**Background**

Builders of machine tools and conveyors need to know when a slide or a pallet has arrived. They want a sealed plunger limit switch: a dog on the machine pushes the plunger along its axis, and an electrical contact changes over. It works in coolant, oil and chips. We expect to sell 100,000 a year as a middle-priced industrial part. We are a maker of switches and sensors with our own assembly lines, toolroom, presses and moulding shop, and regular suppliers for machining, castings, rubber, springs, plating, electronics and fasteners.

**Goals**

- One changeover contact for 1 A at 30 V DC, switching cleanly at dog speeds from 0.1 mm/s to 0.5 m/s.
- Switching point: plunger tip 25.4 ±0.8 mm above the line of the mounting holes, to suit dogs already in use.
- At most 1.5 mm of travel before switching and at least 3 mm after it. Reset within 0.3 mm of the switching point.
- At most 12 N to switch. The plunger returns with at least 4 N.
- 10 million operations.
- Wiring that a fitter can reach with hand tools.

**Constraints**

- Mounting either by two M4 screws through the sides, 33 mm apart, or by an M14×1 bushing in a panel, its nut tightened to 8 N·m.
- Connector: M12×1 male, four poles, A-coded, to IEC 61076-2-101. Pin 3 common, pin 2 normally closed, pin 4 normally open. Each pin holds 10 N either way. It stays clean until the cable is fitted.
- 60 N on the plunger at the end of its stroke.
- IP67, −10 to +80 °C.
- No earth connection: live parts are insulated from all metal that can be touched.
- At most 70 mm long, 20 mm thick and 60 mm high, connector and plunger included, and at most 100 g.

---

**What the dog asks for**

The dog sets two hard cases. At 0.1 mm/s the contact must not hover half open, and at 0.5 m/s nothing delicate may take the blow. The plunger also needs 3 mm of travel after switching, while a small contact spring bends by less than 1 mm. So the plunger's travel and the contact's travel have to be separated.

The other loads are 60 N at the end of the stroke, 8 N·m on the bushing's nut and 0.1 bar of water for IP67.

**Where the connector goes**

A connector in line with the plunger would be the simplest body to cable. But the shell stands out 9.3 mm, and with the plunger, bushing, contact chamber and wiring room already 54.5 mm high that makes 63.8 mm, over the 60 allowed. So the connector leaves at the end, low down, in a neck on a removable terminal cover. The case above holds the switch and both mountings.

The mounting holes lie beside the high part of the cavity, with about 1 mm of metal between, so the screws never enter a sealed room.

**Two plungers, one inside the other**

If the plunger drove the contact spring directly, that spring would have to bend 0.5 + 3 = 3.5 mm, four times the 0.9 mm it gets here, and its stress is already near the limit. So an inner plunger of acetal sits in the outer one, held down on a brass retainer by an overtravel spring. Both move together until the button below has gone 0.9 mm and stops on the switch cover. Then the outer plunger slides on to 4.2 mm.

With a shear modulus of 70 GPa the springs work out as follows:

- **Return spring:** 0.7 wire, 8.1 mean diameter, 3.5 coils, 1.13 N/mm. Fitted at 9.4 from 14 free, it gives 5.2 N at rest and 9.9 N at full stroke.
- **Overtravel spring:** 0.6 wire, 4.1 mean diameter, 10 coils, 1.65 N/mm. Fitted at 12 from 15 free, it gives 4.9 N at rest and 10.4 N at full stroke.

At the trip the return spring gives 5.8 N. Blade and seal add an estimated 3 N, less than the overtravel spring's 4.9 N, so the inner plunger does not lag.

The outer plunger is 420 stainless with a hardened tip, 7.75 in a 7.8 bore. Six flutes in the bore let air and coolant out of the spring's well. At full stroke its skirt lands on a hard steel spring seat, staked into the case. At 60 N the staked lip, 0.4 thick on a 10.2 diameter, is sheared at 60 / (π × 10.2 × 0.4) = 4.7 MPa.

**Sealing what moves least**

A lip seal on the plunger would slide at least 6 mm per operation, or 60 km in 10 million, on a shaft that carries chips. Instead the wet side reaches down past the spring seat, and a folded rubber cap seals the button, which moves 0.9 mm. The cap flexes and does not slide. Its rim is squeezed from 1.9 to 1.5 mm between the case and the switch cover.

One NBR gasket, squeezed from 2.2 to 1.7 mm, bridges the seam between case and switch base and seals the terminal cover. Epoxy closes the neck behind the connector.

**A contact that cannot hover**

A contact moved directly by the button, at the blade's lever of 23.5 to 8.5, would take 0.6 / (0.1 × 2.8) ≈ 2 s to cross its gap at the lowest speed, and would arc as it parts so slowly. So the blade snaps. It is beryllium copper, 0.15 thick, with two legs 1 mm wide and a bowed tongue between them. Tongue and tail pivot in V-notches of a brass anchor, and the tongue thrusts with about 10 N. Its seat lies 0.2 below the legs. When the button bends the legs past that seat, the force reverses and the silver contact jumps 0.6 mm to the other side.

I estimate the trip at 0.52 mm of button travel and the reset 0.17 mm earlier. That leaves room for a tolerance stack of about ±0.2.

**A metal bushing on an insulated switch**

The nut's 8 N·m pulls with about 8 / (0.2 × 0.014) = 2,900 N. The bushing's weakest ring, 12.77 outside and 9.54 inside, has 57 mm², so it carries 50 MPa for years. Glass-filled plastic would creep away under that. Zinc die casting yields only above 200 MPa, though it creeps too, and gives the thread, thin walls and clip lugs in one shot. Aluminium would be lighter, but the mass limit does not demand it.

The live parts sit in a phenolic base under a PBT cover with 1 mm walls, so the case needs no earth.

**A cover without screws**

Along its sides and ends the cover's wall outside the gasket is 1.3 mm or less, too thin for screws, and at the connector end the neck's bore runs through the wall. Two clips of 0.3 mm spring steel hold the cover by its bosses and snap over lugs on the case. Behind it are M3 screw terminals.

**How the pieces are made at 100,000 a year**

- **Case:** die cast, parted on the middle plane, with 2° draft outside and flats on the thread at the parting. The bore is reamed.
- **Plunger, retainer, connector shell:** turned from bar.
- **Covers, button, inner plunger, connector insert, dust cap:** injection moulded, the two covers with draft.
- **Base:** phenolic pressed round its three terminals, which allows thick sections.
- **Seal cap and gasket:** compression moulded, parted away from the sealing faces.
- **Blade, anchor, carriers, clips, spring seat:** press tools.
- **Terminals, connector pins, moving contact:** cold headed.
- **Bought:** fixed contacts, 2 × 18 cross pins, solder tags, toothed washers, M3 × 4 screws and wire. The springs are coiled to drawing.

**Order of assembly**

1. Rivet the contacts to the blade and carriers. Rivet the anchor and NO carrier to the base, hook in the blade, rivet the NC carrier, and set gap and force by bending.
2. Glue on the switch cover with its seal cap and button.
3. Load the overtravel spring and inner plunger into the plunger and press in the retainer.
4. Put plunger, return spring and seat into the case from below and stake the seat.
5. Insert the switch until its cover meets the case's shoulders. Press in the two cross pins and punch their ends.
6. Solder the leads into the connector's pins and spring the clips onto the terminal cover. Screw the connector into the neck with epoxy, pot it and solder the lugs to the leads.
7. Lay in the gasket, screw on the lugs, latch the cover, test, and push on the dust cap.

**Check against the brief**

- Switching point: met, 54.5 − 28.4 − 0.5 = 25.6 mm, with 0.6 to the nearer limit, or 25.2 to 25.8 with the stack and a switch dropped 0.2.
- Travel before switching: met, 0.5 mm, or 0.9 with both. After it: met, 3.7 mm, or 3.3.
- Reset: 0.17 mm estimated, to be tested.
- Force to switch: about 9 N estimated, to be tested. Return: 5.2 N from the spring at its weakest; friction to be tested.
- 60 N at the stop: met, 4.7 MPa in the staked lip against zinc's shear strength of over 200.
- Mountings and connector type: met, except for the nut's 8 N·m. Zinc creeps when warm, so the pull left after years at 80 °C has to be worked out before release, then tested. If the nut slackens, the ring must be thicker or the alloy changed.
- 10 N per pin: 46 MPa on the nylon at the pin's waist, to be tested hot.
- 1 A at 30 V: to be tested. The contact lands with only about 0.13 N.
- Dog speeds: to be tested at both ends.
- 10 million operations: to be tested. The blade is estimated at 0.8 to 0.9 of its fatigue limit, and the return spring reaches about 670 MPa at the inside of its coils; its fatigue sum, from 350 to 670, is still to be done.
- IP67, temperature, coolant, oil and chips: to be tested. If fine chips pack the well through the flutes, the plunger needs a wiper.
- Insulation: met for 30 V, 0.8 mm of plastic at its thinnest, round the connector's pins. Access to the wiring: met, by two clips and M3 screws. Clean connector: met, by the dust cap.
- Size: met, 62.4 × 18 × 54.5 mm with the dust cap on.
- Mass: 80 to 90 g estimated, to be weighed.
- Price: not costed.

I accept these weak spots, all but the gasket's:

- The plunger is guided over only 5 mm, so the dog must push straight, and the switch must never be the machine's end stop.
- The gasket holds the switch up against its shoulders. If it takes a set, the switch can drop 0.2 mm, and the switching point drops with it. The seal cap's rim then keeps only half its squeeze. This stays open: the cross pins' slots must fit closer.
- The connector is screwed in, so the angle of its key varies from unit to unit.
- A worn contact means a new switch.

design.py (build123d, millimetres) builds the pieces and their assembly, and ends with product, the parts list, where each made piece names the folder of its shop programs. Its other words: bodies: what moves as one, the first standing still; joins: how the copies of a body hold; joints: a tree, each at 0 in the pose drawn; loose: taken away before the rest moves; stops: copies that meet at the end of a range; followers: pushed along until they touch; springs: their two ends; order: each copy with the way it comes from, and how far; show: about six seconds of the product at work; stands: false if it is held, hung or bolted down; mounted: what a wall, door or bench holds; set: formed after fitting; flexes: a piece that bends as the hinge; bends: pressed aside as the other moves; in_place: wound, tied or threaded where it sits; yearly: how many are made in a year; spec: the ratings, loads, sizes and flows of such a product; harnesses: wires and cables with their ends, holds and runs, cut to length.

FILE: design.py
"""Sealed plunger limit switch: one snap-action changeover contact behind an M12 connector."""
from math import cos, degrees, radians, sin, sqrt, tan

from build123d import *

# Names that end in _Z are heights above the terminal cover's underside.

# Case
LENGTH, WIDTH, CASE_Z, TOP_Z, CORNER, DRAFT = 43, 18, 13.5, 32.9, 1.9, 2
HOLE_X, HOLE_PITCH, HOLE_Z, HOLE_D, SLOT_L = -18, 33, 28.4, 4.2, 4.7  # for two M4 screws
AXIS_X, COLLAR_D, COLLAR_Z, DIMPLE_Z = -8, 16, 36.2, 34.8
BUSH_D, BUSH_FLATS, BUSH_Z = 14, 13.2, 46.4  # ISO 261 M14x1, with flats where the die parts
LUG_W, LUG_H, LUG_OUT, LUG_Z, RELIEF = 6, 3, 0.8, 25.8, 2.2
RIB_X, RIB_L, RIB_W, RIB_H = 11.3, 13.4, 1.8, 0.2
PANEL_X, PANEL_L, PANEL_Z, PANEL_DEPTH = -1.7, 27.4, 19.5, 0.1
FLUTES, FLUTE_W, FLUTE_DEPTH = 6, 1, 0.45  # they vent the spring's well, down the whole bore
CROSS_X, CROSS_Z, CROSS_D, CROSS_HOLE, CROSS_SINK = 18, 16.5, 2, 1.98, 2.4  # ISO 2338 pins, pressed in outside both sealed rooms
PUNCH_D, PUNCH_DEPTH = 1.7, 0.6  # a centre punch spreads each end into its countersink
ROOM_L, ROOM_W, ROOM_R, CORE_DRAFT = 39.6, 13.6, 1.8, 1.5
VAULT_X, VAULT_L = -1.65, 27  # the high part of the room, between the mounting holes
LEDGE_W, LEDGE_Z, SHOULDER_Z, CEILING_Z = 0.9, 14.2, 25.3, 29.5
CORED_X, CORED_L, CORED_Z = 5, 12, 30.6  # the ceiling is cored out beside the seal
WELL_D, STEP_Z = 9.8, 41.4  # the return spring's well
SOCKET_D, STAKE_D, STAKE_DEPTH, LIP_H = 10.2, 10.7, 0.5, 0.4  # a ring punch lays the socket's mouth over the spring seat as a lip
LIP_D = sqrt(SOCKET_D ** 2 - (STAKE_D ** 2 - SOCKET_D ** 2) * STAKE_DEPTH / LIP_H)

# Terminal cover and clips
COVER_L, COVER_Z, COVER_DRAFT = 43.8, 13.2, 0.6
NECK_D, NECK_X, NECK_Z, FOOT_W = 13, 29.2, 6.9, 7.6
TROUGH_L, TROUGH_W, TROUGH_Z = 37, 10.6, 2
CLIP_T, CLIP_PLAY, RECESS = 0.3, 0.05, 0.4
CLIP_R = 4 * CLIP_T  # the tightest bend in spring strip
CLIP_X, EAR_Y = (LENGTH + CLIP_T) / 2 + CLIP_PLAY, (WIDTH + CLIP_T) / 2 - RECESS  # middle planes of upright and ears
EAR_H, EAR_Z, EAR_TIP_X, EAR_KNEE_X = 10, 7.2, 4.9, 18.7
BOSS_X, BOSS_L, BOSS_H = 12.7, 11, 5.2
HAUNCH_Z, UPRIGHT_Z, UPRIGHT_W, ARCH_W = 14.4, 15.6, 14, 13.2
WINDOW_W, WINDOW_H, FLARE_Z, FLARE_L, FLARE = 6.7, 3.4, 27, 2.3, 22
WINDOW_Z = LUG_Z - 0.1  # drawn into the lug: latching takes up the ears' play on their bosses

PLUNGER_D, PLUNGER_PLAY, TIP_Z, DOME_H, TIP_R, STROKE = 7.8, 0.05, 54.5, 0.7, 0.3, 4.2
FLANGE_D, FLANGE_T, SKIRT_D, LEAD_IN = 8.8, 0.8, 7, 0.2
POCKET_D, POCKET_Z = 5, 52  # the overtravel spring's pocket
RETAINER_D, RETAINER_BORE, RETAINER_H, RETAINER_Z, TIGHT = 5.5, 3.2, 3, 36, 0.04  # the retainer is knurled
INNER_HEAD_T, INNER_TOP = 1, 4
SEAT_D, SEAT_BORE, SEAT_T, SEAT_Z = SOCKET_D - 0.1, 6, 0.8, CEILING_Z + STAKE_DEPTH + LIP_H  # the bore clears the gate on the button's head
SKIRT_Z = SEAT_Z + SEAT_T + STROKE
RETURN_Z, OVER_Z = SEAT_Z + SEAT_T, RETAINER_Z + RETAINER_H + INNER_HEAD_T
RETURN_SPRING = {"wire": 0.7, "outer": 8.8, "active_coils": 3.5, "free_length": 14, "fitted_length": STEP_Z - FLANGE_T - RETURN_Z}
OVER_SPRING = {"wire": 0.6, "outer": 4.7, "active_coils": 10, "free_length": 15, "fitted_length": POCKET_Z - OVER_Z}

# Built-in switch: it snaps over after 0.5 mm of the button's travel and back at 0.35. The contacts press with 0.4 N at rest, 0.1 N on landing
# and 0.4 N at full travel. It is set by bending the carriers; then its cover is glued on all round with epoxy
FIT, WALL, ROOF_Z, GUIDE_D = 0.1, 1, 28, 2.5
BASE_Z, FLOOR_Z, PLINTH_H, END_PLAY = 11.4, 19.6, 0.8, 0.3
CROSS_SLOT = CROSS_D + 4 * FIT  # in line with the pins once the switch cover meets the case's shoulders, where the gasket then keeps it
BUTTON_TRAVEL, BUTTON_Z, BUTTON_D, HEAD_D, IDLE = 0.9, 31.5, 3.2, 4.8, 0.1  # the blade is drawn flat, IDLE under the button; sprung in, it bows up against it
SEAL_D, SEAL_RIM_W, SEAL_RIM_H, SEAL_WALL = 12.2, 1, 1.9, 0.8  # seal cap and gasket are of 50 Shore A
FOLD_D, FOLD_H, FOLD_R, CUFF_D, CUFF_BORE, CUFF_Z, CUFF_PUSH = 9.2, 2.2, 0.55, 4.6, 2.7, 30.5, 0.2
STRIP_T, STRIP_R, STRIP_W, FOOT_L, ARM_L, SPIGOT_HOLE = 0.5, 0.6, 4.5, 2.5, 1.6, 2.5
COM_X, NO_X, NC_X = -13, 0.8, 13
TERMINAL_D, TERMINAL_Z, TAP_DEPTH, DRILL_DEPTH, SPIGOT_D, RIVET_D, RIVET_H = 4.5, 11.2, 4.5, 6.8, 2.4, 3.4, 0.6
TERMINAL_L, SPIGOT_L = FLOOR_Z - TERMINAL_Z, STRIP_T + RIVET_H * (RIVET_D / SPIGOT_D) ** 2
TERMINALS = [Pos(x, 0, TERMINAL_Z) for x in (COM_X, NO_X, NC_X)]
WAIST_D, WAIST = 4, (6.6, 7.6)
BLADE_T, BLADE_W, BLADE_R, BLADE_Z, TAIL_X, NOSE_X = 0.15, 10, 1, 22.8, -17.8, 8.8
BUTTON_TIP_Z = BLADE_Z + BLADE_T + IDLE
HOOK_X, NOTCH_X, ROOT_X, CONTACT_X = -16.5, -3.8, 4, 7  # the blade's rear seat, the tongue's seat and root, the contacts
TONGUE_W, TONGUE_RADII, TONGUE_ANGLE, TONGUE_RISE = 6.8, (0.8, 3.5, 0.8), 35, 2.1
OFFSET, PRELOAD = 0.2, 0.45  # the tongue's seat lies so far under the legs; free, the tongue is so much too long, and thrusts with 10 N
TAB_W, TAB_L, HOOK_W, HOOK_R, BRIDGE_L = 5.4, 0.5, 7.2, 0.25, 2.4
LEG_W, TAPER_X, SLIT_R = 1, 2.2, 0.7  # slender legs that widen to their roots, where the stress is 500 +-100 MPa at the slits' round ends
ANCHOR_W, POST_W, POST_Z, WEB_Z, VEE = 6.7, 1.8, 23.8, 21.6, 0.4  # VEE: depth of the 90 degree notches in which the blade pivots
CONTACT_D, CONTACT_H, CONTACT_R, CONTACT_DOME, CONTACT_SHANK, CONTACT_HOLE, CONTACT_GAP = 2.5, 0.6, 0.4, 5, 1.2, 1.3, 0.6
NC_Z = BLADE_Z + BLADE_T + 2 * CONTACT_H  # the faces on which the fixed contacts sit
NO_Z = BLADE_Z - 2 * CONTACT_H - CONTACT_GAP
TAG_T, TAG_W, TAG_BEND, TAG_EYE, WASHER_T = 0.3, 3, 4.5, 6.15, 0.4
GASKET_T, BEAD_H, BEAD_W, BEAD_OUT, REBATE_Z = 0.8, 1.4, 1.2, 0.3, 12.5  # the gasket is squeezed from 2.2 to 1.7

# Connector: IEC 61076-2-101, M12x1 male, A-coded
SHELL_D, SHELL_L, CUP_D, CUP_DEPTH = 12, 9.3, 8.2, 9.5
SHANK_D, SHANK_PITCH, SHANK_L, PILOT_L, THROAT_D = 10, 0.75, 7, 2, 7.6  # M10x0.75: screwed into the neck, locked and sealed with epoxy
MOUTH_L, THREADED_L = PILOT_L + 0.5, SHANK_L + 0.6  # the neck's thread lies between these depths
TAP_DRILL, NECK_L = SHANK_D - SHANK_PITCH, NECK_X - TROUGH_L / 2 + 1
INSERT_FRONT, INSERT_BACK = 1.5, 1  # the insert lines the throat, with a flange at each end
PIN_D, PIN_CIRCLE, PIN_L, PIN_WAIST_D, PIN_WAIST = 1, 5, 7, 0.85, (-4.4, -4)
TAIL_D, TAIL_L, TAIL_BORE, TAIL_DEPTH, TAIL_AT = 1.5, 2.3, 0.9, 1.7, -10  # solder cups
KEY_W, KEYWAY_R = 1.3, 4.4  # a keyway backs the key
POT_AT, LEAD_D = -10.7, 1  # potting covers the joints and seals pins, insert and shell to the neck
FACE_AT = SHELL_L - CUP_DEPTH  # names that end in _AT count from the shell's shoulder
CAP_D, CAP_L, CAP_BELLY = 13.6, 10.5, 3

UP = (Align.CENTER, Align.CENTER, Align.MIN)
DOWN = (Align.CENTER, Align.CENTER, Align.MAX)

# Middle lines of the bent strips, seen from the side; those of brass start from their terminal
MID = STRIP_T / 2
ANCHOR_LINE = [(MID - ANCHOR_W / 2, POST_Z - FLOOR_Z), (MID - ANCHOR_W / 2, MID),
               (ANCHOR_W / 2 - MID, MID), (ANCHOR_W / 2 - MID, POST_Z - FLOOR_Z)]  # a channel, seen from its end
NO_LINE = [(-FOOT_L, MID), (2.6, MID), (4.2, NO_Z - FLOOR_Z - MID), (CONTACT_X - NO_X + ARM_L, NO_Z - FLOOR_Z - MID)]
NC_LINE = [(CONTACT_X - NC_X - ARM_L, NC_Z - FLOOR_Z + MID), (-3.1, NC_Z - FLOOR_Z + MID), (-3.1, MID), (FOOT_L, MID)]
KNEE_X, SLOPE = ROOT_X - 0.4, tan(radians(TONGUE_ANGLE))
TONGUE_LINE = [(ROOT_X, 0), (KNEE_X, 0), (KNEE_X - TONGUE_RISE / SLOPE, TONGUE_RISE),
               (KNEE_X - (2 * TONGUE_RISE + OFFSET) / SLOPE, -OFFSET), (NOTCH_X - PRELOAD - TAB_L, -OFFSET)]
EAR_LINE = [(EAR_TIP_X - CLIP_X, -EAR_Y), (0, -EAR_Y), (0, EAR_Y), (EAR_TIP_X - CLIP_X, EAR_Y)]
CLIP_LINE = [(0, HAUNCH_Z), (0, FLARE_Z), (FLARE_L * sin(radians(FLARE)), FLARE_Z + FLARE_L * cos(radians(FLARE)))]

# One side of the cut round the blade's tongue: corners along the leg with their radii, then those along the tongue
LEG_EDGE = [(AXIS_X + BRIDGE_L / 2, BLADE_W / 2 - LEG_W, BLADE_R), (TAPER_X, BLADE_W / 2 - LEG_W, 2), (5.7, 3.1, SLIT_R), (5.1, 1.5, SLIT_R)]
TONGUE_EDGE = [(TAPER_X, TONGUE_W / 2), (NOTCH_X - PRELOAD, TONGUE_W / 2), (NOTCH_X - PRELOAD, TAB_W / 2), (NOTCH_X - PRELOAD - TAB_L, TAB_W / 2)]


def post(seat_x, seat_z, way):
    """Outline of an anchor's post, notched on the side way for the blade's edge at seat_x."""
    x, z, top = seat_x - COM_X + way * (VEE - BLADE_T / 2), seat_z + BLADE_T / 2 - FLOOR_Z, POST_Z - FLOOR_Z
    return [(x, z - VEE), (x - way * VEE, z), (x, z + VEE), (x, top), (x - way * POST_W, top), (x - way * (POST_W + 0.6), WEB_Z - FLOOR_Z)]


CHEEK = post(HOOK_X, BLADE_Z, -1) + post(NOTCH_X, BLADE_Z - OFFSET, 1)[::-1]
ANCHOR_REAR, ANCHOR_FRONT = CHEEK[0][0], CHEEK[-1][0]


def on_axis(z):
    return Pos(AXIS_X, 0, z)


def in_neck(x):
    return Plane((x, 0, NECK_Z), x_dir=(0, 0, 1), z_dir=(1, 0, 0)).location


def steps(start, *lands):
    """Half section of a round piece: from the height start, each land is a diameter and the height where it ends."""
    points = [(0, start)]
    for d, end in lands:
        points += [(d / 2, points[-1][1]), (d / 2, end)]
    return points + [(0, points[-1][1])]


def ring(outer, bore, height):
    with BuildPart() as part:
        with BuildSketch():
            Circle(outer / 2)
            Circle(bore / 2, mode=Mode.SUBTRACT)
        extrude(amount=height)
    return part.part


def bent(line, t, radius, width):
    """A strip bent along its middle line, with one inner radius or one for each bend."""
    with BuildPart() as strip:
        with BuildLine(Plane.XZ) as path:
            FilletPolyline(*line, radius=[r + t / 2 for r in radius] if isinstance(radius, tuple) else radius + t / 2)
        with BuildSketch(Plane(path.wire() @ 0, x_dir=(0, 1, 0), z_dir=path.wire() % 0)):
            Rectangle(width, t)
        sweep()
    return strip.part


def room(inset, top, length=ROOM_L, x=0, edge=0.4):
    """A drafted block that follows the case's inner walls, inset from them."""
    with BuildPart() as block:
        with BuildSketch(Plane((x, 0, LEDGE_Z))):
            RectangleRounded(length - 2 * inset, ROOM_W - 2 * inset, max(ROOM_R - inset, 1))
        extrude(amount=top - LEDGE_Z, taper=CORE_DRAFT)
        if edge:
            fillet(block.edges().group_by(Axis.Z)[-1], edge)
    return block.part


def case_hollow():
    with BuildPart() as hollow:
        add([room(0, SHOULDER_Z), room(0, CEILING_Z, VAULT_L, VAULT_X, 0.3), room(0, CORED_Z, CORED_L, CORED_X)])
        with BuildSketch(Plane.XY.offset(CASE_Z - 1)):
            RectangleRounded(ROOM_L + 2 * LEDGE_W, ROOM_W + 2 * LEDGE_W, ROOM_R + LEDGE_W)
        extrude(amount=LEDGE_Z - CASE_Z + 1)
        with Locations(on_axis(CEILING_Z)):
            Cylinder(SOCKET_D / 2, RETURN_Z - CEILING_Z, align=UP)
        with BuildSketch(Plane((AXIS_X, 0, RETURN_Z))):
            Circle(WELL_D / 2)
        extrude(amount=STEP_Z - RETURN_Z, taper=CORE_DRAFT)
        fillet(hollow.edges().sort_by(Axis.Z)[-1], 0.2)
    return hollow.part


def cored_bore():
    with BuildPart() as bore:  # with stock for the reamer
        with Locations(on_axis(BUSH_Z)):
            Cone(PLUNGER_D / 2 - 0.55, PLUNGER_D / 2 - 0.3, BUSH_Z - STEP_Z, align=DOWN)
        for n in range(FLUTES // 2):
            with BuildSketch(Plane((AXIS_X, 0, BUSH_Z))):
                SlotOverall(PLUNGER_D + 2 * FLUTE_DEPTH, FLUTE_W, rotation=90 + n * 360 / FLUTES)
            extrude(amount=STEP_Z - BUSH_Z, taper=1)
    return bore.part


def case_casting():
    with BuildPart() as case:
        with BuildSketch(Plane.XZ) as side:
            with Locations((0, TOP_Z)):
                Rectangle(LENGTH, TOP_Z - CASE_Z + 1, align=DOWN[1:])
            chamfer(side.vertices().group_by(Axis.Y)[-1], CORNER)
        extrude(amount=WIDTH / 2, taper=DRAFT)
        fillet([e for e in case.edges() if e.center().Y < -1], 0.4)
        split(bisect_by=Plane.XY.offset(CASE_Z))
        with BuildSketch(Plane.XZ.offset(WIDTH / 2)):  # sunk panel for the rating
            with Locations((PANEL_X, PANEL_Z)):
                Rectangle(PANEL_L, TOP_Z - PANEL_Z, align=UP[1:])
        extrude(amount=-PANEL_DEPTH, mode=Mode.SUBTRACT)
        with BuildPart(mode=Mode.SUBTRACT):  # corners relieved for the clips
            with BuildSketch(Plane.XZ):
                Polygon((LENGTH / 2 - RELIEF, CASE_Z), (LENGTH / 2, CASE_Z), (LENGTH / 2, CASE_Z + RELIEF))
                mirror(about=Plane.YZ)
            extrude(amount=WIDTH / 2)
            with BuildSketch():
                RectangleRounded(LENGTH + FIT, WIDTH - 2 * (RECESS + FIT), CLIP_R + 0.3)
            extrude(amount=TOP_Z, mode=Mode.SUBTRACT)
        with BuildSketch(Plane.XZ):  # lugs, ramped below
            root, tip = LENGTH / 2 - 0.1, LENGTH / 2 + LUG_OUT
            Polygon((root, LUG_Z - LUG_H), (tip, LUG_Z - 1), (tip, LUG_Z), (root - 1, LUG_Z))
            mirror(about=Plane.YZ)
        extrude(amount=LUG_W / 2, taper=DRAFT)
        mirror(about=Plane.XZ)
        with BuildSketch(Plane((RIB_X, 0, TOP_Z - RIB_H))):
            SlotOverall(RIB_L, RIB_W)
        extrude(amount=2 * RIB_H, taper=20)
        with BuildSketch(Plane((AXIS_X, 0, 0), x_dir=(1, 0, 0), z_dir=(0, -1, 0))) as bush:
            Polygon(*steps(TOP_Z - 1, (COLLAR_D, COLLAR_Z), (BUSH_D, BUSH_Z)))
            fillet(bush.vertices().group_by(Axis.X)[-1].sort_by(Axis.Y)[-1], 0.5)
            chamfer(bush.vertices().group_by(Axis.Y)[-1].sort_by(Axis.X)[-1], 0.5)
        revolve(axis=Axis((AXIS_X, 0, 0), (0, 0, 1)))
        with Locations((AXIS_X, 0, COLLAR_Z)), GridLocations(BUSH_FLATS + 2, 0, 2, 1):
            Box(2, BUSH_D, BUSH_Z - COLLAR_Z, align=UP, mode=Mode.SUBTRACT)
        with Locations((AXIS_X, -COLLAR_D / 2 - 0.7, DIMPLE_Z)):  # dimple
            Sphere(1, mode=Mode.SUBTRACT)
        with BuildSketch(Plane.XZ):
            with Locations((HOLE_X, HOLE_Z)):
                Circle(HOLE_D / 2)
            with Locations((HOLE_X + HOLE_PITCH, HOLE_Z)):
                SlotOverall(SLOT_L, HOLE_D)
        extrude(amount=WIDTH / 2, both=True, taper=-0.6, mode=Mode.SUBTRACT)
        add([case_hollow(), cored_bore()], mode=Mode.SUBTRACT)
    return case.part


def case_blank():
    with BuildPart() as case:
        add(case_casting())
        with Locations((AXIS_X, 0, STEP_Z)):
            Cylinder(PLUNGER_D / 2, BUSH_Z - STEP_Z, align=UP, mode=Mode.SUBTRACT)
        for side in (-1, 1):
            with Locations(*[Plane((x, side * WIDTH / 2, CROSS_Z), z_dir=(0, side, 0)) for x in (-CROSS_X, CROSS_X)]):
                CounterSinkHole(CROSS_HOLE / 2, CROSS_SINK / 2, WIDTH / 2, 90)
    return case.part


def make_case():
    with BuildPart() as case:  # staked over the spring seat
        add(case_blank())
        with Locations(on_axis(CEILING_Z)):
            Cylinder(STAKE_D / 2, STAKE_DEPTH, align=UP, mode=Mode.SUBTRACT)
        with Locations(on_axis(SEAT_Z - LIP_H)):
            add(ring(SOCKET_D, LIP_D, LIP_H))
    return case.part


def make_plunger():
    with BuildPart() as plunger:
        r, length, step = (PLUNGER_D - PLUNGER_PLAY) / 2, TIP_Z - SKIRT_Z, STEP_Z - SKIRT_Z
        with BuildSketch(Plane.XZ) as half:
            with BuildLine():
                Polyline((0, length), *steps(0, (SKIRT_D, step - FLANGE_T), (FLANGE_D, step), (2 * r, length - DOME_H))[:-1])
                TangentArc((0, length), (r, length - DOME_H), tangent=(1, 0))
            make_face()
            fillet(half.vertices().sort_by(Axis.Y)[-2], TIP_R)
        revolve(axis=Axis.Z)
        chamfer(plunger.edges().sort_by(Axis.Z)[0], LEAD_IN)
        for bore, top in ((POCKET_D, POCKET_Z), (RETAINER_D, RETAINER_Z + RETAINER_H)):
            Cylinder(bore / 2, top - SKIRT_Z, align=UP, mode=Mode.SUBTRACT)
    return plunger.part


def make_inner_plunger():
    with BuildPart() as inner:  # origin under its head
        with BuildSketch(Plane.XZ):
            Polygon(*steps(BUTTON_Z - RETAINER_Z - RETAINER_H, (RETAINER_BORE - 0.2, 0), (POCKET_D - 0.2, INNER_HEAD_T), (3, INNER_TOP)))
        revolve(axis=Axis.Z)
        ends = inner.edges().group_by(Axis.Z)
        chamfer(ends[0] + ends[-1], 0.3)
    return inner.part


def make_retainer():
    with BuildPart() as retainer:
        add(ring(RETAINER_D + TIGHT, RETAINER_BORE, RETAINER_H))
        chamfer(retainer.edges().group_by(Axis.Z)[-1].sort_by(SortBy.RADIUS)[-1], LEAD_IN)
    return retainer.part


def coil(spring):
    return ring(spring["outer"], spring["outer"] - 2 * spring["wire"], spring["fitted_length"])


def make_return_spring():
    return coil(RETURN_SPRING)


def make_overtravel_spring():
    return coil(OVER_SPRING)


def make_spring_seat():
    return ring(SEAT_D, SEAT_BORE, SEAT_T)


def make_seal_cap():
    with BuildPart() as cap:  # drawn free: the ceiling squeezes its rim by a fifth, the button stretches its cuff, and the fold presses that under the head
        r, rim, top = FOLD_D / 2, SEAL_D / 2 - SEAL_RIM_W, CUFF_Z + CUFF_PUSH - ROOF_Z
        inside = (r - SEAL_WALL, FOLD_H - SEAL_WALL)
        with BuildSketch(Plane.XZ) as half:
            Polygon((inside[0], 0), (SEAL_D / 2, 0), (SEAL_D / 2, SEAL_RIM_H), (rim, SEAL_RIM_H), (rim, SEAL_WALL), (r, SEAL_WALL), (r, FOLD_H),
                    (CUFF_D / 2, FOLD_H), (CUFF_D / 2, top), (CUFF_BORE / 2, top), (CUFF_BORE / 2, inside[1]), inside)
            for corner, radius in ((inside, FOLD_R), ((r, FOLD_H), FOLD_R + SEAL_WALL), ((CUFF_D / 2, FOLD_H), 0.4)):
                fillet(half.vertices().sort_by_distance(corner)[0], radius)
        revolve(axis=Axis.Z)
    return cap.part


def make_button():
    with BuildPart() as button:  # its shoulder lands on the switch cover, which guards the blade; the seal cap slips on from the tip
        with BuildSketch(Plane.XZ.shift_origin((0, 0, -BUTTON_TIP_Z))) as half:
            Polygon(*steps(BUTTON_TIP_Z, (GUIDE_D - 0.2, ROOF_Z + BUTTON_TRAVEL), (BUTTON_D, CUFF_Z), (HEAD_D, BUTTON_Z)))
            fillet(half.vertices().sort_by_distance((BUTTON_D / 2, ROOF_Z + BUTTON_TRAVEL))[0], 0.15)
        revolve(axis=Axis.Z)
        fillet(button.edges().group_by(Axis.Z)[0], 0.8)
    return button.part


def switch_cover_hollow():
    return room(FIT + WALL, SHOULDER_Z - WALL) + room(FIT + WALL, ROOF_Z - WALL, VAULT_L, VAULT_X)


def make_switch_cover():
    with BuildPart() as cover:
        add([room(FIT, SHOULDER_Z), room(FIT, ROOF_Z, VAULT_L, VAULT_X, 0.3)])
        add(switch_cover_hollow(), mode=Mode.SUBTRACT)
        split(bisect_by=Plane.XY.offset(FLOOR_Z))
        with Locations((AXIS_X, 0, ROOF_Z)):
            Cone(2.1, 2.25, 4, align=DOWN)
            Hole(GUIDE_D / 2)
    return cover.part


def base_block():
    with BuildPart() as base:
        add([room(FIT, FLOOR_Z, edge=0), room(2 * FIT + WALL, FLOOR_Z + PLINTH_H, edge=0)])
        with BuildSketch(Plane((0, 0, LEDGE_Z), x_dir=(1, 0, 0), z_dir=(0, 0, -1))):  # leads the terminal cover in and locates it
            RectangleRounded(TROUGH_L - 2 * FIT, TROUGH_W - 2 * FIT, 1.5)
        extrude(amount=LEDGE_Z - BASE_Z, taper=CORE_DRAFT)
        chamfer(base.edges().group_by(Axis.Z)[0], 0.7)
        with BuildSketch(Plane.XY.offset(FLOOR_Z)):  # a pocket keeps the riveted strips from turning
            Rectangle(2 * (NC_X + FOOT_L + END_PLAY), STRIP_W + FIT)
            with Locations((COM_X + (ANCHOR_REAR + ANCHOR_FRONT) / 2, 0)):
                Rectangle(ANCHOR_FRONT - ANCHOR_REAR + 2 * END_PLAY, ANCHOR_W + FIT)
        extrude(amount=PLINTH_H, mode=Mode.SUBTRACT)
        with BuildSketch(Plane.XZ):  # slots for the cross pins, open to the ends
            with Locations((0, CROSS_Z)), GridLocations(2 * CROSS_X + 4, 0, 2, 1):
                SlotCenterToCenter(4 + 2 * END_PLAY, CROSS_SLOT)
        extrude(amount=WIDTH / 2, both=True, mode=Mode.SUBTRACT)
    return base.part


def make_switch_base():
    with BuildPart() as base:
        add(base_block())
        with Locations(TERMINALS):
            add(make_terminal(), mode=Mode.SUBTRACT)
            Hole(WAIST_D / 2)
    return base.part


def terminal(*spigot):
    with BuildPart() as stud:
        with BuildSketch(Plane.XZ):
            Polygon(*steps(0, (TERMINAL_D, WAIST[0]), (WAIST_D, WAIST[1]), (TERMINAL_D, TERMINAL_L), *spigot))
            Polygon(*steps(0, (3, TAP_DEPTH), (2.5, DRILL_DEPTH - 0.75))[:-1], (0, DRILL_DEPTH), mode=Mode.SUBTRACT)  # M3
        revolve(axis=Axis.Z)
    return stud.part


def terminal_blank():
    return terminal((SPIGOT_D, TERMINAL_L + SPIGOT_L))


def make_terminal():
    return terminal((SPIGOT_D, TERMINAL_L + STRIP_T), (RIVET_D, TERMINAL_L + STRIP_T + RIVET_H))  # riveted over


def make_anchor():
    with BuildPart() as anchor:
        add(bent(ANCHOR_LINE, STRIP_T, STRIP_R, ROOM_L), rotation=(0, 0, 90))
        with BuildSketch(Plane.XZ):
            Polygon((ANCHOR_REAR, 0), (ANCHOR_FRONT, 0), *CHEEK[::-1])
        extrude(amount=ANCHOR_W, both=True, mode=Mode.INTERSECT)
        Hole(SPIGOT_HOLE / 2)
    return anchor.part


def carrier(line, terminal_x):
    with BuildPart() as strip:
        add(bent(line, STRIP_T, STRIP_R, STRIP_W))
        Hole(SPIGOT_HOLE / 2)
        with Locations((CONTACT_X - terminal_x, 0)):
            Hole(CONTACT_HOLE / 2)
    return strip.part


def make_no_carrier():
    return carrier(NO_LINE, NO_X)


def make_nc_carrier():
    return carrier(NC_LINE, NC_X)


def make_blade():
    with BuildPart() as blade:  # the tongue is drawn free, so its shoulders reach PRELOAD into the anchor
        with BuildSketch():
            with Locations(((TAIL_X + NOSE_X) / 2, 0)):
                RectangleRounded(NOSE_X - TAIL_X, BLADE_W, BLADE_R)
            with Locations((ROOT_X, 0)):
                Rectangle(ROOT_X - TONGUE_LINE[-1][0] + 1, TONGUE_W, align=(Align.MAX, Align.CENTER), mode=Mode.SUBTRACT)
        extrude(amount=BLADE_T / 2, both=True)
        add(bent(TONGUE_LINE, BLADE_T, TONGUE_RADII, TONGUE_W))
        with BuildSketch() as cuts:
            with Locations((HOOK_X, 0)):
                Rectangle(AXIS_X - BRIDGE_L / 2 - HOOK_X, HOOK_W / 2, align=Align.MIN)
            Polygon((LEG_EDGE[0][0], 0), (TONGUE_EDGE[-1][0], 0), *[corner[:2] for corner in reversed(LEG_EDGE + TONGUE_EDGE)])
            for x, y, radius in [(HOOK_X, HOOK_W / 2, HOOK_R), (AXIS_X - BRIDGE_L / 2, HOOK_W / 2, BLADE_R), *LEG_EDGE]:
                fillet(cuts.vertices().sort_by_distance((x, y))[0], radius)
            mirror(about=Plane.XZ)
        extrude(amount=TONGUE_RISE, both=True, mode=Mode.SUBTRACT)
        with Locations((CONTACT_X, 0)):
            Hole(CONTACT_HOLE / 2)
    return blade.part


def contact_head():
    with BuildPart() as head:
        Cylinder(CONTACT_D / 2, CONTACT_H, align=UP)
        fillet(head.edges().sort_by(Axis.Z)[-1], CONTACT_R)
    return head.part


def make_moving_contact():
    with BuildPart() as contact:  # its second face is formed as it is riveted
        Cylinder(CONTACT_SHANK / 2, BLADE_T)
        with Locations((0, 0, BLADE_T / 2)):
            add(contact_head())
        mirror(about=Plane.XY)
    return contact.part


def make_fixed_contact():
    with BuildPart() as contact:  # drawn with its shank riveted over
        with BuildSketch(Plane.XZ):
            Polygon(*steps(-STRIP_T - 0.3, (1.8, -STRIP_T), (CONTACT_SHANK, 0), (CONTACT_D, CONTACT_H)))
            with Locations((0, CONTACT_H - CONTACT_DOME)):
                Circle(CONTACT_DOME, mode=Mode.INTERSECT)
        revolve(axis=Axis.Z)
    return contact.part


def make_gasket():
    with BuildPart() as gasket:  # drawn free: flat across the seam of case and base, with a bead toward the terminal cover, mostly under the base
        for out, inward, height, taper in ((LEDGE_W - FIT, 1.2, GASKET_T, 0), (BEAD_OUT, BEAD_W - BEAD_OUT, -BEAD_H, 15)):
            with BuildSketch():
                RectangleRounded(ROOM_L + 2 * out, ROOM_W + 2 * out, ROOM_R + out)
                RectangleRounded(ROOM_L - 2 * inward, ROOM_W - 2 * inward, ROOM_R - inward, mode=Mode.SUBTRACT)
            extrude(amount=height, taper=taper)
    return gasket.part


def cover_block(length, width, radius):
    """A block of the terminal cover's height whose ends have draft from the middle plane."""
    with BuildPart() as block:
        x, y, lean = length / 2, width / 2, width / 2 * tan(radians(COVER_DRAFT))
        with BuildSketch() as plan:
            Polygon((x - lean, -y), (x, 0), (x - lean, y), (lean - x, y), (-x, 0), (lean - x, -y))
            fillet([v for v in plan.vertices() if abs(v.Y) > 1], radius)
        extrude(amount=COVER_Z)
    return block.part


def trough():
    with BuildPart() as hollow:
        with BuildSketch(Plane((0, 0, COVER_Z), x_dir=(1, 0, 0), z_dir=(0, 0, -1))):
            RectangleRounded(TROUGH_L, TROUGH_W, 1.5)
        extrude(amount=COVER_Z - TROUGH_Z, taper=CORE_DRAFT)
        fillet(hollow.edges().group_by(Axis.Z)[0], 0.8)
        with BuildSketch(Plane.XY.offset(REBATE_Z)):  # the gasket's seat
            RectangleRounded(ROOM_L + 2 * LEDGE_W, ROOM_W + 2 * LEDGE_W, ROOM_R + LEDGE_W)
        extrude(amount=COVER_Z - REBATE_Z)
    return hollow.part


def neck_core():
    with BuildPart() as core:  # origin in the neck's mouth
        Cylinder((SHANK_D + FIT) / 2, MOUTH_L, align=DOWN)
        Cone(TAP_DRILL / 2 - 0.4, TAP_DRILL / 2 - 0.2, NECK_L, align=DOWN)
    return core.part


def neck_bore():
    with BuildPart() as bore:  # drilled through and tapped
        Cylinder(TAP_DRILL / 2, NECK_L, align=DOWN)
        Cylinder(SHANK_D / 2, THREADED_L, align=DOWN)
    return bore.part


def cover_moulding():
    with BuildPart() as cover:
        add(cover_block(COVER_L, WIDTH, 1))
        with BuildSketch(Plane.XZ.offset(WIDTH / 2)):  # the clips lie sunk
            r, x = EAR_H / 2 + 0.2, EAR_TIP_X + EAR_H / 2 - 0.4
            with BuildLine():
                Polyline((x, EAR_Z - r), (COVER_L, EAR_Z - r), (COVER_L, EAR_Z + r + 2), (EAR_KNEE_X + 2, EAR_Z + r + 2), (EAR_KNEE_X, EAR_Z + r), (x, EAR_Z + r))
                CenterArc((x, EAR_Z), r, 90, 180)
            make_face()
            mirror(about=Plane.YZ)
        extrude(amount=-WIDTH / 2, taper=COVER_DRAFT, mode=Mode.SUBTRACT)
        add(cover_block(LENGTH, WIDTH - 2 * RECESS, CLIP_R))
        with BuildPart():  # bosses, ramped to spread the ears
            with BuildSketch(Plane.XZ.offset(WIDTH / 2 - 1)):
                with Locations((BOSS_X, EAR_Z - FIT / 2)):
                    SlotOverall(BOSS_L - 2 * FIT, BOSS_H - FIT)
            extrude(amount=1, taper=COVER_DRAFT)
            with BuildSketch():
                Polygon((BOSS_X + 3.2, -WIDTH / 2), (BOSS_X + BOSS_L / 2, -WIDTH / 2), (BOSS_X + BOSS_L / 2, CLIP_T - WIDTH / 2))
            extrude(amount=COVER_Z, mode=Mode.SUBTRACT)
            mirror(about=Plane.YZ)
        with BuildPart():  # the arch at the blind end
            with BuildSketch(Plane.YZ):
                SlotCenterToCenter(2 * NECK_Z, NECK_D, rotation=90)
            extrude(amount=-COVER_L)
            add(cover_block(COVER_L, WIDTH, 1), mode=Mode.INTERSECT)
        with BuildPart():  # the neck and its foot
            Box(NECK_X, FOOT_W, NECK_Z, align=(Align.MIN, Align.CENTER, Align.MIN))
            with Locations(in_neck(NECK_X)):
                Cylinder(NECK_D / 2, NECK_X - LENGTH / 2 + 0.3, align=DOWN)
            with Locations((0, 0, COVER_Z)):  # level with the rim under the case, so that the cover can rise for the clip to latch
                Box(COVER_L, WIDTH, NECK_D, align=UP, mode=Mode.SUBTRACT)
        split(bisect_by=Plane.XY.rotated((-COVER_DRAFT, 0, 0)))  # draft on the underside
        split(bisect_by=Plane.XZ)
        mirror(about=Plane.XZ)
        add([trough(), in_neck(NECK_X) * neck_core()], mode=Mode.SUBTRACT)
    return cover.part


def make_terminal_cover():
    with BuildPart() as cover:
        add(cover_moulding())
        add(in_neck(NECK_X) * neck_bore(), mode=Mode.SUBTRACT)
    return cover.part


def make_clip():
    with BuildPart() as clip:  # origin under the upright; the ears point toward -x
        low, high, tip = EAR_Z - EAR_H / 2, EAR_Z + EAR_H / 2, EAR_TIP_X - CLIP_X
        add(bent(EAR_LINE, CLIP_T, CLIP_R, 2 * HAUNCH_Z), rotation=(90, 0, 0))
        with BuildSketch(Plane.XZ):
            knee = EAR_KNEE_X - CLIP_X
            Polygon((tip + EAR_H / 2, low), (1, low), (1, HAUNCH_Z), (knee + HAUNCH_Z - high, HAUNCH_Z), (knee, high), (tip + EAR_H / 2, high))
            with Locations((tip + EAR_H / 2, EAR_Z)):
                Circle(EAR_H / 2)
            with Locations((BOSS_X - CLIP_X, EAR_Z)):
                SlotOverall(BOSS_L, BOSS_H, mode=Mode.SUBTRACT)
        extrude(amount=WIDTH, both=True, mode=Mode.INTERSECT)
        with BuildPart():  # the upright, flared to ride over the lug
            add(bent(CLIP_LINE, CLIP_T, CLIP_R, WIDTH))
            with BuildSketch(Plane.YZ) as face:
                root, top = EAR_Y - CLIP_T / 2 - CLIP_R, CLIP_LINE[-1][1] + FIT
                Polygon((0, HAUNCH_Z), (root, HAUNCH_Z), (UPRIGHT_W / 2, UPRIGHT_Z), (UPRIGHT_W / 2, top), (0, top))
                mirror(about=Plane.YZ)
                fillet(face.vertices().group_by(Axis.Y)[-1], 1.5)
            extrude(amount=FLARE_L, both=True, mode=Mode.INTERSECT)
        with BuildSketch(Plane.YZ):
            SlotCenterToCenter(2 * NECK_Z, ARCH_W, rotation=90)
            with Locations((0, WINDOW_Z)):
                RectangleRounded(WINDOW_W, WINDOW_H, 0.3, align=DOWN[1:])
        extrude(amount=CLIP_T, both=True, mode=Mode.SUBTRACT)
    return clip.part


def make_connector_shell():
    with BuildPart() as shell:  # origin on the shoulder that meets the neck, as for insert, pins and potting
        with BuildSketch(Plane.XZ):
            Polygon(*steps(-SHANK_L, (SHANK_D, 0), (SHELL_D, SHELL_L)))
        revolve(axis=Axis.Z)
        chamfer(shell.edges().sort_by(Axis.Z)[-1], 0.7)
        chamfer(shell.edges().sort_by(Axis.Z)[0], 0.5)
        with Locations((0, 0, SHELL_L)):
            CounterBoreHole(THROAT_D / 2, CUP_D / 2, CUP_DEPTH + INSERT_FRONT)
        with Locations((0, 0, FACE_AT - INSERT_FRONT / 2)):
            Box(KEYWAY_R, KEY_W, CUP_DEPTH + INSERT_FRONT, align=(Align.MIN, Align.CENTER, Align.MIN), mode=Mode.SUBTRACT)
    return shell.part


def pin_profile(*waist):
    tip = FACE_AT + PIN_L
    return steps(TAIL_AT + TAIL_DEPTH, (TAIL_BORE, TAIL_AT), (TAIL_D, TAIL_AT + TAIL_L), *waist, (PIN_D, tip - 0.4))[:-1] + [(0.25, tip), (0, tip)]


PINS = PolarLocations(PIN_CIRCLE / 2, 4, -45).locations  # anticlockwise from outside, the key between pins 1 and 2


def make_connector_pin():
    with BuildPart() as pin:  # its waist anchors it in the insert
        with BuildSketch(Plane.XZ):
            Polygon(*pin_profile((PIN_D, PIN_WAIST[0]), (PIN_WAIST_D, PIN_WAIST[1])))
        revolve(axis=Axis.Z)
    return pin.part


def insert_block():
    with BuildPart() as insert:
        with BuildSketch(Plane.XZ):
            Polygon(*steps(-SHANK_L - INSERT_BACK, (CUP_D, -SHANK_L), (THROAT_D, FACE_AT - INSERT_FRONT), (CUP_D, FACE_AT)))
        revolve(axis=Axis.Z)
        with BuildSketch(Plane((KEYWAY_R, 0, FACE_AT - INSERT_FRONT / 2))) as key:
            Rectangle(KEYWAY_R - CUP_D / 2 + KEY_W, KEY_W, align=(Align.MAX, Align.CENTER))
            fillet(key.vertices().group_by(Axis.X)[0], 0.5)
        extrude(amount=CUP_DEPTH + INSERT_FRONT / 2, taper=COVER_DRAFT)
        with BuildSketch(Plane.XY.offset(FACE_AT - INSERT_FRONT / 2)):  # the key's back fills the keyway
            Rectangle(KEYWAY_R, KEY_W, align=(Align.MIN, Align.CENTER))
            Circle(CUP_D / 2, mode=Mode.SUBTRACT)
        extrude(amount=CUP_DEPTH + INSERT_FRONT / 2)
    return insert.part


def make_connector_insert():
    with BuildPart() as insert:
        add(insert_block())
        with Locations(PINS):
            add(make_connector_pin(), mode=Mode.SUBTRACT)
    return insert.part


def make_potting():
    with BuildPart() as potting:  # poured from the trough, with the neck pointing down
        add(neck_bore())
        split(bisect_by=Plane.XY.offset(POT_AT))
        split(bisect_by=Plane.XY.offset(-SHANK_L), keep=Keep.BOTTOM)
        add(insert_block(), mode=Mode.SUBTRACT)
        with Locations((0, 0, TAIL_AT)):
            with Locations(PINS):
                Cylinder(TAIL_D / 2, TAIL_L, align=UP, mode=Mode.SUBTRACT)
            with Locations(PINS[1:]):  # pin 1 has no lead
                Hole(LEAD_D / 2)
    return potting.part


def make_dust_cap():
    with BuildPart() as cap:
        with BuildSketch(Plane.XZ) as half:
            with BuildLine():
                Polyline((CAP_D / 2, CAP_BELLY), (CAP_D / 2 - FIT, CAP_L), (0, CAP_L), (0, 0), (NECK_D / 2, 0))
                TangentArc((CAP_D / 2, CAP_BELLY), (NECK_D / 2, 0), tangent=(-0.02, -1))
            make_face()
            fillet(half.vertices().group_by(Axis.Y)[-1].sort_by(Axis.X)[-1], 0.8)
            fillet(half.vertices().group_by(Axis.Y)[0].sort_by(Axis.X)[-1], 0.2)
        revolve(axis=Axis.Z)
        Cylinder(SHELL_D / 2 - FIT, SHELL_L + FIT, align=UP, mode=Mode.SUBTRACT)  # drawn free: it stretches over the thread
    return cap.part


def make_cross_pin():
    with BuildPart() as pin:  # drawn with its ends punched
        r, head = CROSS_D / 2, (CROSS_SINK - CROSS_D) / 2
        with BuildSketch(Plane.XZ):
            Polygon((0, PUNCH_DEPTH), (PUNCH_D / 2, 0), (r + head, 0), (r, head), (r, WIDTH / 2), (0, WIDTH / 2))
        revolve(axis=Axis.Z)
        mirror(about=Plane.XY.offset(WIDTH / 2))
    return pin.part


def make_screw():
    with BuildPart() as screw:
        Cylinder(2.8, 2.4, align=UP)
        fillet(screw.edges().sort_by(Axis.Z)[-1], 1.3)
        Cylinder(1.5, 4, align=DOWN)
        with BuildSketch(Plane.XY.offset(2.4)):
            Rectangle(2.8, 0.7)
            Rectangle(0.7, 2.8)
        extrude(amount=-1.4, mode=Mode.SUBTRACT)
    return screw.part


def make_toothed_washer():
    with BuildPart() as washer:
        add(ring(6, 3.2, WASHER_T))
        with PolarLocations(1.7, 6):
            Box(1, 0.7, 1, mode=Mode.SUBTRACT)
    return washer.part


def make_ring_lug():
    with BuildPart() as lug:
        add(bent([(0, TAG_T / 2), (TAG_BEND, TAG_T / 2), (TAG_BEND, TAG_EYE)], TAG_T, TAG_T, TAG_W))
        for place, outer, bore in ((Pos(0, 0, TAG_T / 2), 5.5, 3.2), (Pos(TAG_BEND, 0, TAG_EYE) * Rot(0, 90, 0), TAG_W, 1.4)):
            with Locations(place):
                Cylinder(outer / 2, TAG_T)
                Cylinder(bore / 2, TAG_T, mode=Mode.SUBTRACT)
    return lug.part

UNDER_TERMINALS = [place * Rot(180, 0, turn) for place, turn in zip(TERMINALS, (0, 180, 180))]

if __name__ == "__main__":
    assembly = Compound(children=[
        Location() * make_case(),  # Case-1
        on_axis(SKIRT_Z) * make_plunger(),  # Plunger-1
        on_axis(OVER_Z) * make_overtravel_spring(),  # Overtravel spring-1
        on_axis(RETAINER_Z + RETAINER_H) * make_inner_plunger(),  # Inner plunger-1
        on_axis(RETAINER_Z) * make_retainer(),  # Retainer-1
        on_axis(RETURN_Z) * make_return_spring(),  # Return spring-1
        on_axis(SEAT_Z) * make_spring_seat(),  # Spring seat-1
        on_axis(ROOF_Z) * make_seal_cap(),  # Seal cap-1
        on_axis(BUTTON_TIP_Z) * make_button(),  # Button-1
        Location() * make_switch_cover(),  # Switch cover-1
        Location() * make_switch_base(),  # Switch base-1
        *[place * make_terminal() for place in TERMINALS],  # Terminal
        Pos(COM_X, 0, FLOOR_Z) * make_anchor(),  # Anchor-1
        Pos(NO_X, 0, FLOOR_Z) * make_no_carrier(),  # NO carrier-1
        Pos(NC_X, 0, FLOOR_Z) * make_nc_carrier(),  # NC carrier-1
        Pos(0, 0, BLADE_Z + BLADE_T / 2) * make_blade(),  # Blade-1
        Pos(CONTACT_X, 0, BLADE_Z + BLADE_T / 2) * make_moving_contact(),  # Moving contact-1
        Pos(CONTACT_X, 0, NO_Z) * make_fixed_contact(),  # Fixed contact-1
        Pos(CONTACT_X, 0, NC_Z) * Rot(180, 0, 0) * make_fixed_contact(),  # Fixed contact-2
        *[Pos(x, WIDTH / 2, CROSS_Z) * Rot(90, 0, 0) * make_cross_pin() for x in (-CROSS_X, CROSS_X)],  # Cross pin
        *[place * make_ring_lug() for place in UNDER_TERMINALS],  # Ring lug
        *[place * Pos(0, 0, TAG_T) * make_toothed_washer() for place in UNDER_TERMINALS],  # Toothed washer
        *[place * Pos(0, 0, TAG_T + WASHER_T) * make_screw() for place in UNDER_TERMINALS],  # Terminal screw
        Pos(0, 0, LEDGE_Z - GASKET_T + FIT) * make_gasket(),  # Gasket-1
        Location() * make_terminal_cover(),  # Terminal cover-1
        *[Rot(0, 0, turn) * Pos(CLIP_X, 0, 0) * make_clip() for turn in (0, 180)],  # Clip
        in_neck(NECK_X) * make_connector_shell(),  # Connector shell-1
        in_neck(NECK_X) * make_connector_insert(),  # Connector insert-1
        *[in_neck(NECK_X) * place * make_connector_pin() for place in PINS],  # Connector pin
        in_neck(NECK_X) * make_potting(),  # Potting-1
        in_neck(NECK_X) * make_dust_cap(),  # Dust cap-1
    ])


def made(name, material, finish, **more):
    return {name: {"folder": name.lower().replace(" ", "_"), "material": material, "finish": finish, **more}}


def copies(name, count):
    return [f"{name}-{n + 1}" for n in range(count)]


def put(what, way=None, travel=20):
    return {"put": [what] if isinstance(what, str) else what, **({"from": way, "travel": travel} if way else {})}


def thread(male, d, pitch, z0, z1, x=0):
    return [{"male": male, "d": d, "pitch": pitch, "from": [x, 0, z0], "to": [x, 0, z1]}]


def lead(net, lug, out, pin, colour, length, *way):
    """A wire from a terminal's lug to a connector pin, with slack to fit it while the cover is off."""
    eye, tail = UNDER_TERMINALS[lug - 1] * Pos(TAG_BEND, 0, TAG_EYE - 0.8), in_neck(NECK_X + TAIL_AT) * PINS[pin - 1]
    return {"name": f"{net} lead", "after": "Connector insert-1",
            "ends": {"lug": {"on": f"Ring lug-{lug}", "by": "solder", "at": eye.position + Vector(out) * TAG_T / 2, "out": out},
                     "pin": {"on": f"Connector pin-{pin}", "by": "solder", "at": tail.position, "out": LEFT}},
            "runs": [["lug", length, *way, "pin"]], "wires": [[net, "lug.1", "pin.1", f"AWG26 {colour}", 1]]}


ABOVE, BELOW, RIGHT, LEFT, FRONT = [0, 0, 1], [0, 0, -1], [1, 0, 0], [-1, 0, 0], [0, -1, 0]
SWING = round(degrees(CONTACT_GAP / (CONTACT_X - HOOK_X)), 1)  # the blade's, from NC to NO
NECK_THREAD = {"male": False, "d": SHANK_D, "pitch": SHANK_PITCH, "from": [NECK_X - MOUTH_L, 0, NECK_Z], "to": [NECK_X - THREADED_L, 0, NECK_Z]}

product = {
    "name": "Sealed plunger limit switch",
    "yearly": 100000,
    "pieces": {
        **made("Case", "zinc", "#b5ada2 paint", set=True, threads=thread(True, BUSH_D, 1, COLLAR_Z, BUSH_Z, AXIS_X)),
        **made("Plunger", "stainless steel 420", "stainless steel"),
        **made("Overtravel spring", "stainless steel 304", "stainless steel"),
        **made("Inner plunger", "acetal (POM)", "white plastic"),
        **made("Retainer", "brass C360", "brass"),
        **made("Return spring", "stainless steel 304", "stainless steel"),
        **made("Spring seat", "stainless spring steel 301", "stainless steel"),
        **made("Seal cap", "rubber NBR", "black rubber"),
        **made("Button", "PBT-GF30 V0", "white plastic"),
        **made("Switch cover", "PBT-GF30 V0", "grey plastic"),
        **made("Switch base", "bakelite", "#3a2a22 plastic"),
        **made("Terminal", "brass C260", "brass", set=True, threads=thread(False, 3, 0.5, 0, TAP_DEPTH)),
        **made("Anchor", "brass C260", "silver"),
        **made("NO carrier", "brass C260", "brass"),
        **made("NC carrier", "brass C260", "brass"),
        **made("Blade", "beryllium copper", "copper", flexible=True),  # mill-hardened spring strip that yields at 1100 MPa
        **made("Moving contact", "fine silver", "silver", set=True),
        **made("Gasket", "rubber NBR", "black rubber"),
        **made("Terminal cover", "PBT-GF30 V0", "#38383c plastic", threads=[NECK_THREAD]),
        **made("Clip", "stainless spring steel 301", "stainless steel", flexible=True),
        **made("Connector shell", "brass C360", "nickel", threads=thread(True, SHELL_D, 1, 0, SHELL_L) + thread(True, SHANK_D, SHANK_PITCH, -SHANK_L, -PILOT_L)),
        **made("Connector insert", "PA6-GF30 V0", "black plastic"),
        **made("Connector pin", "brass C260", "gold"),
        **made("Potting", "cast epoxy", "black plastic"),
        **made("Dust cap", "TPE", "#1c1c20 plastic"),
        "Fixed contact": {"bought": "silver contact rivet 2.5 x 0.6, shank 1.2 x 1.2, 3 A", "material": "copper", "finish": "silver", "grams": 0.04, "set": True},
        "Cross pin": {"bought": "ISO2338 2x18", "material": "stainless steel 304", "finish": "stainless steel", "set": True},
        "Ring lug": {"bought": "solder tag M3, tail bent up 90 deg", "material": "brass, tinned", "finish": "tinned", "grams": 0.105},
        "Toothed washer": {"bought": "internal-tooth lock washer M3, DIN 6797 J", "material": "spring steel", "finish": "zinc steel", "grams": 0.05},
        "Terminal screw": {"bought": "ISO7045 M3x4"},
    },
    "bodies": {"frame": ["Case-1"], "plunger": ["Plunger-1", "Retainer-1"], "inner": ["Inner plunger-1"], "button": ["Button-1"],
               "blade": ["Blade-1", "Moving contact-1"], "cap": ["Dust cap-1"]},
    "joins": [
        ["Retainer-1", "Plunger-1", "press"], ["Case-1", "Spring seat-1", "stake"], ["Switch cover-1", "Switch base-1", "glue"],
        *[[pin, "Case-1", how] for pin in copies("Cross pin", 2) for how in ("press", "stake")],
        *[["Switch base-1", stud, "overmould"] for stud in copies("Terminal", 3)],
        ["Terminal-1", "Anchor-1", "stake"], ["Terminal-2", "NO carrier-1", "stake"], ["Terminal-3", "NC carrier-1", "stake"],
        ["Moving contact-1", "Blade-1", "stake"], ["Fixed contact-1", "NO carrier-1", "stake"], ["Fixed contact-2", "NC carrier-1", "stake"],
        *[[clip, other, "snap"] for clip in copies("Clip", 2) for other in ("Terminal cover-1", "Case-1")],
        *[["Connector insert-1", metal, "overmould"] for metal in ["Connector shell-1", *copies("Connector pin", 4)]],
        ["Connector shell-1", "Terminal cover-1", "glue"],
        *[["Potting-1", wetted, "glue"] for wetted in ("Terminal cover-1", "Connector shell-1", "Connector insert-1", *copies("Connector pin", 4))],
    ],
    "joints": [
        {"name": "push", "type": "slide", "on": "frame", "moves": "plunger", "at": [AXIS_X, 0, BUSH_Z], "axis": BELOW, "range": [0, STROKE]},
        {"name": "inner", "type": "slide", "on": "frame", "moves": "inner", "at": [AXIS_X, 0, OVER_Z], "axis": BELOW, "range": [0, BUTTON_TRAVEL]},
        {"name": "button", "type": "slide", "on": "frame", "moves": "button", "at": [AXIS_X, 0, ROOF_Z], "axis": BELOW, "range": [0, BUTTON_TRAVEL]},
        # The blade bends under the button and jumps over past centre
        {"name": "snap", "type": "hinge", "on": "frame", "moves": "blade", "at": [HOOK_X, 0, BLADE_Z], "axis": [0, 1, 0], "range": [0, SWING], "flexes": "Blade-1"},
        {"name": "uncap", "type": "slide", "on": "frame", "moves": "cap", "at": [NECK_X, 0, NECK_Z], "axis": RIGHT, "range": [0, 14], "loose": True},
    ],
    "stops": [
        {"joint": "push", "at": 0, "between": ["Plunger-1", "Case-1"]},
        {"joint": "push", "at": STROKE, "between": ["Plunger-1", "Spring seat-1"]},
        {"joint": "button", "at": BUTTON_TRAVEL, "between": ["Button-1", "Switch cover-1"]},
        {"joint": "snap", "at": 0, "between": ["Moving contact-1", "Fixed contact-2"]},
        {"joint": "snap", "at": SWING, "between": ["Moving contact-1", "Fixed contact-1"]},
    ],
    "followers": [
        {"joint": "inner", "between": ["Inner plunger-1", "Retainer-1"], "toward": 1},
        {"joint": "button", "between": ["Button-1", "Inner plunger-1"], "toward": -1},
        {"joint": "snap", "between": ["Blade-1", "Button-1"], "toward": -1},
    ],
    "bends": [["Blade-1", "Button-1"]],
    "springs": [
        # Blade and seal cap return the button together, the blade with the larger share
        {"copy": "Seal cap-1", "from": ["frame", [AXIS_X, 0, ROOF_Z]], "to": ["button", [AXIS_X, 0, CUFF_Z]]},
        {"copy": "Return spring-1", "from": ["frame", [AXIS_X, 0, RETURN_Z]], "to": ["plunger", [AXIS_X, 0, STEP_Z - FLANGE_T]]},
        {"copy": "Overtravel spring-1", "from": ["inner", [AXIS_X, 0, OVER_Z]], "to": ["plunger", [AXIS_X, 0, POCKET_Z]]},
    ],
    "harnesses": [
        lead("COM", 1, LEFT, 3, "blue", 45, [-15, -1, 5], [-14, -3.5, 3.5], [0, -3.5, 3], [12, -2.5, 4.5]),
        lead("NO", 2, RIGHT, 4, "black", 50, [2, 2, 6.5], [-8, 3.5, 7], [-9, 3.5, 3.5], [0, 3.5, 3], [12, 2.5, 4.5]),
        lead("NC", 3, LEFT, 2, "white", 40, [2, -2, 4.5], [-4, -3.2, 5], [-3, -3.8, 8.5], [5, -4, 8], [14, -3.5, 7.5]),
    ],
    "order": [
        {"group": "NO", "steps": [put("NO carrier-1"), put("Fixed contact-1", ABOVE)]},
        {"group": "NC", "steps": [put("NC carrier-1"), put("Fixed contact-2", BELOW)]},
        {"group": "blade", "steps": [put("Blade-1"), put("Moving contact-1", ABOVE)]},
        {"group": "lid", "steps": [put("Switch cover-1"), put("Seal cap-1", ABOVE), put("Button-1", ABOVE)]},
        {"group": "switch", "steps": [
            put(copies("Terminal", 3)), put("Switch base-1", BELOW),  # moulded in place
            put("Anchor-1", ABOVE), put("@NO", ABOVE),
            {"put": ["@blade"], "path": [[-VEE, 0, 0], [0, 0, 10]]},  # laid into its notches nose up and slack, then swung down
            put("@NC", ABOVE), put("@lid", ABOVE)]},
        {"group": "plunger", "steps": [put("Plunger-1"), put("Overtravel spring-1", BELOW), put("Inner plunger-1", BELOW), put("Retainer-1", BELOW)]},
        {"group": "connector", "steps": [
            put(["Connector shell-1", *copies("Connector pin", 4)]), put("Connector insert-1", LEFT)]},  # moulded in place
        {"group": "cover", "steps": [
            put("Terminal cover-1"), put("Clip-1", RIGHT, 30), put("Clip-2", LEFT), put("@connector", RIGHT), {"put": ["Potting-1"], "in_place": "poured"}]},
        put("Case-1"), put("@plunger", BELOW, 45), put("Return spring-1", BELOW, 30), put("Spring seat-1", BELOW), put("@switch", BELOW, 25),
        put(copies("Cross pin", 2), FRONT), put("Gasket-1", BELOW),
        put(copies("Ring lug", 3), BELOW),  # they hang on the cover's leads, soldered beforehand
        put(copies("Toothed washer", 3), BELOW), put(copies("Terminal screw", 3), BELOW),
        put("@cover", BELOW, 25), put("Dust cap-1", RIGHT),
    ],
    "show": [{"move": {"uncap": 14}, "seconds": 1}, {"move": {"push": STROKE}, "seconds": 1.5}, {"move": {"push": 0}, "seconds": 1},
             {"move": {"push": STROKE}, "seconds": 0.8}, {"move": {"push": 0}, "seconds": 0.7}, {"move": {"uncap": 0}, "seconds": 1}],
    "stands": False,
    "mounted": ["Case-1"],
    "spec": {
        "size": [62.5, WIDTH, TIP_Z], "grams": 80, "volts": 30, "watts": 30, "ip": 67,  # it switches these volts and watts and draws none
        "mates": [["Case-1", "M14x1"], ["Case-1", "holes 33"], ["Connector shell-1", "M12 male"]],
        "work": [{"drive": "push", "by": "finger", "out": "button", "travel": BUTTON_TRAVEL, "newtons": 5}],
        "loads": [{"joint": "push", "newtons": 60}],
    },
}
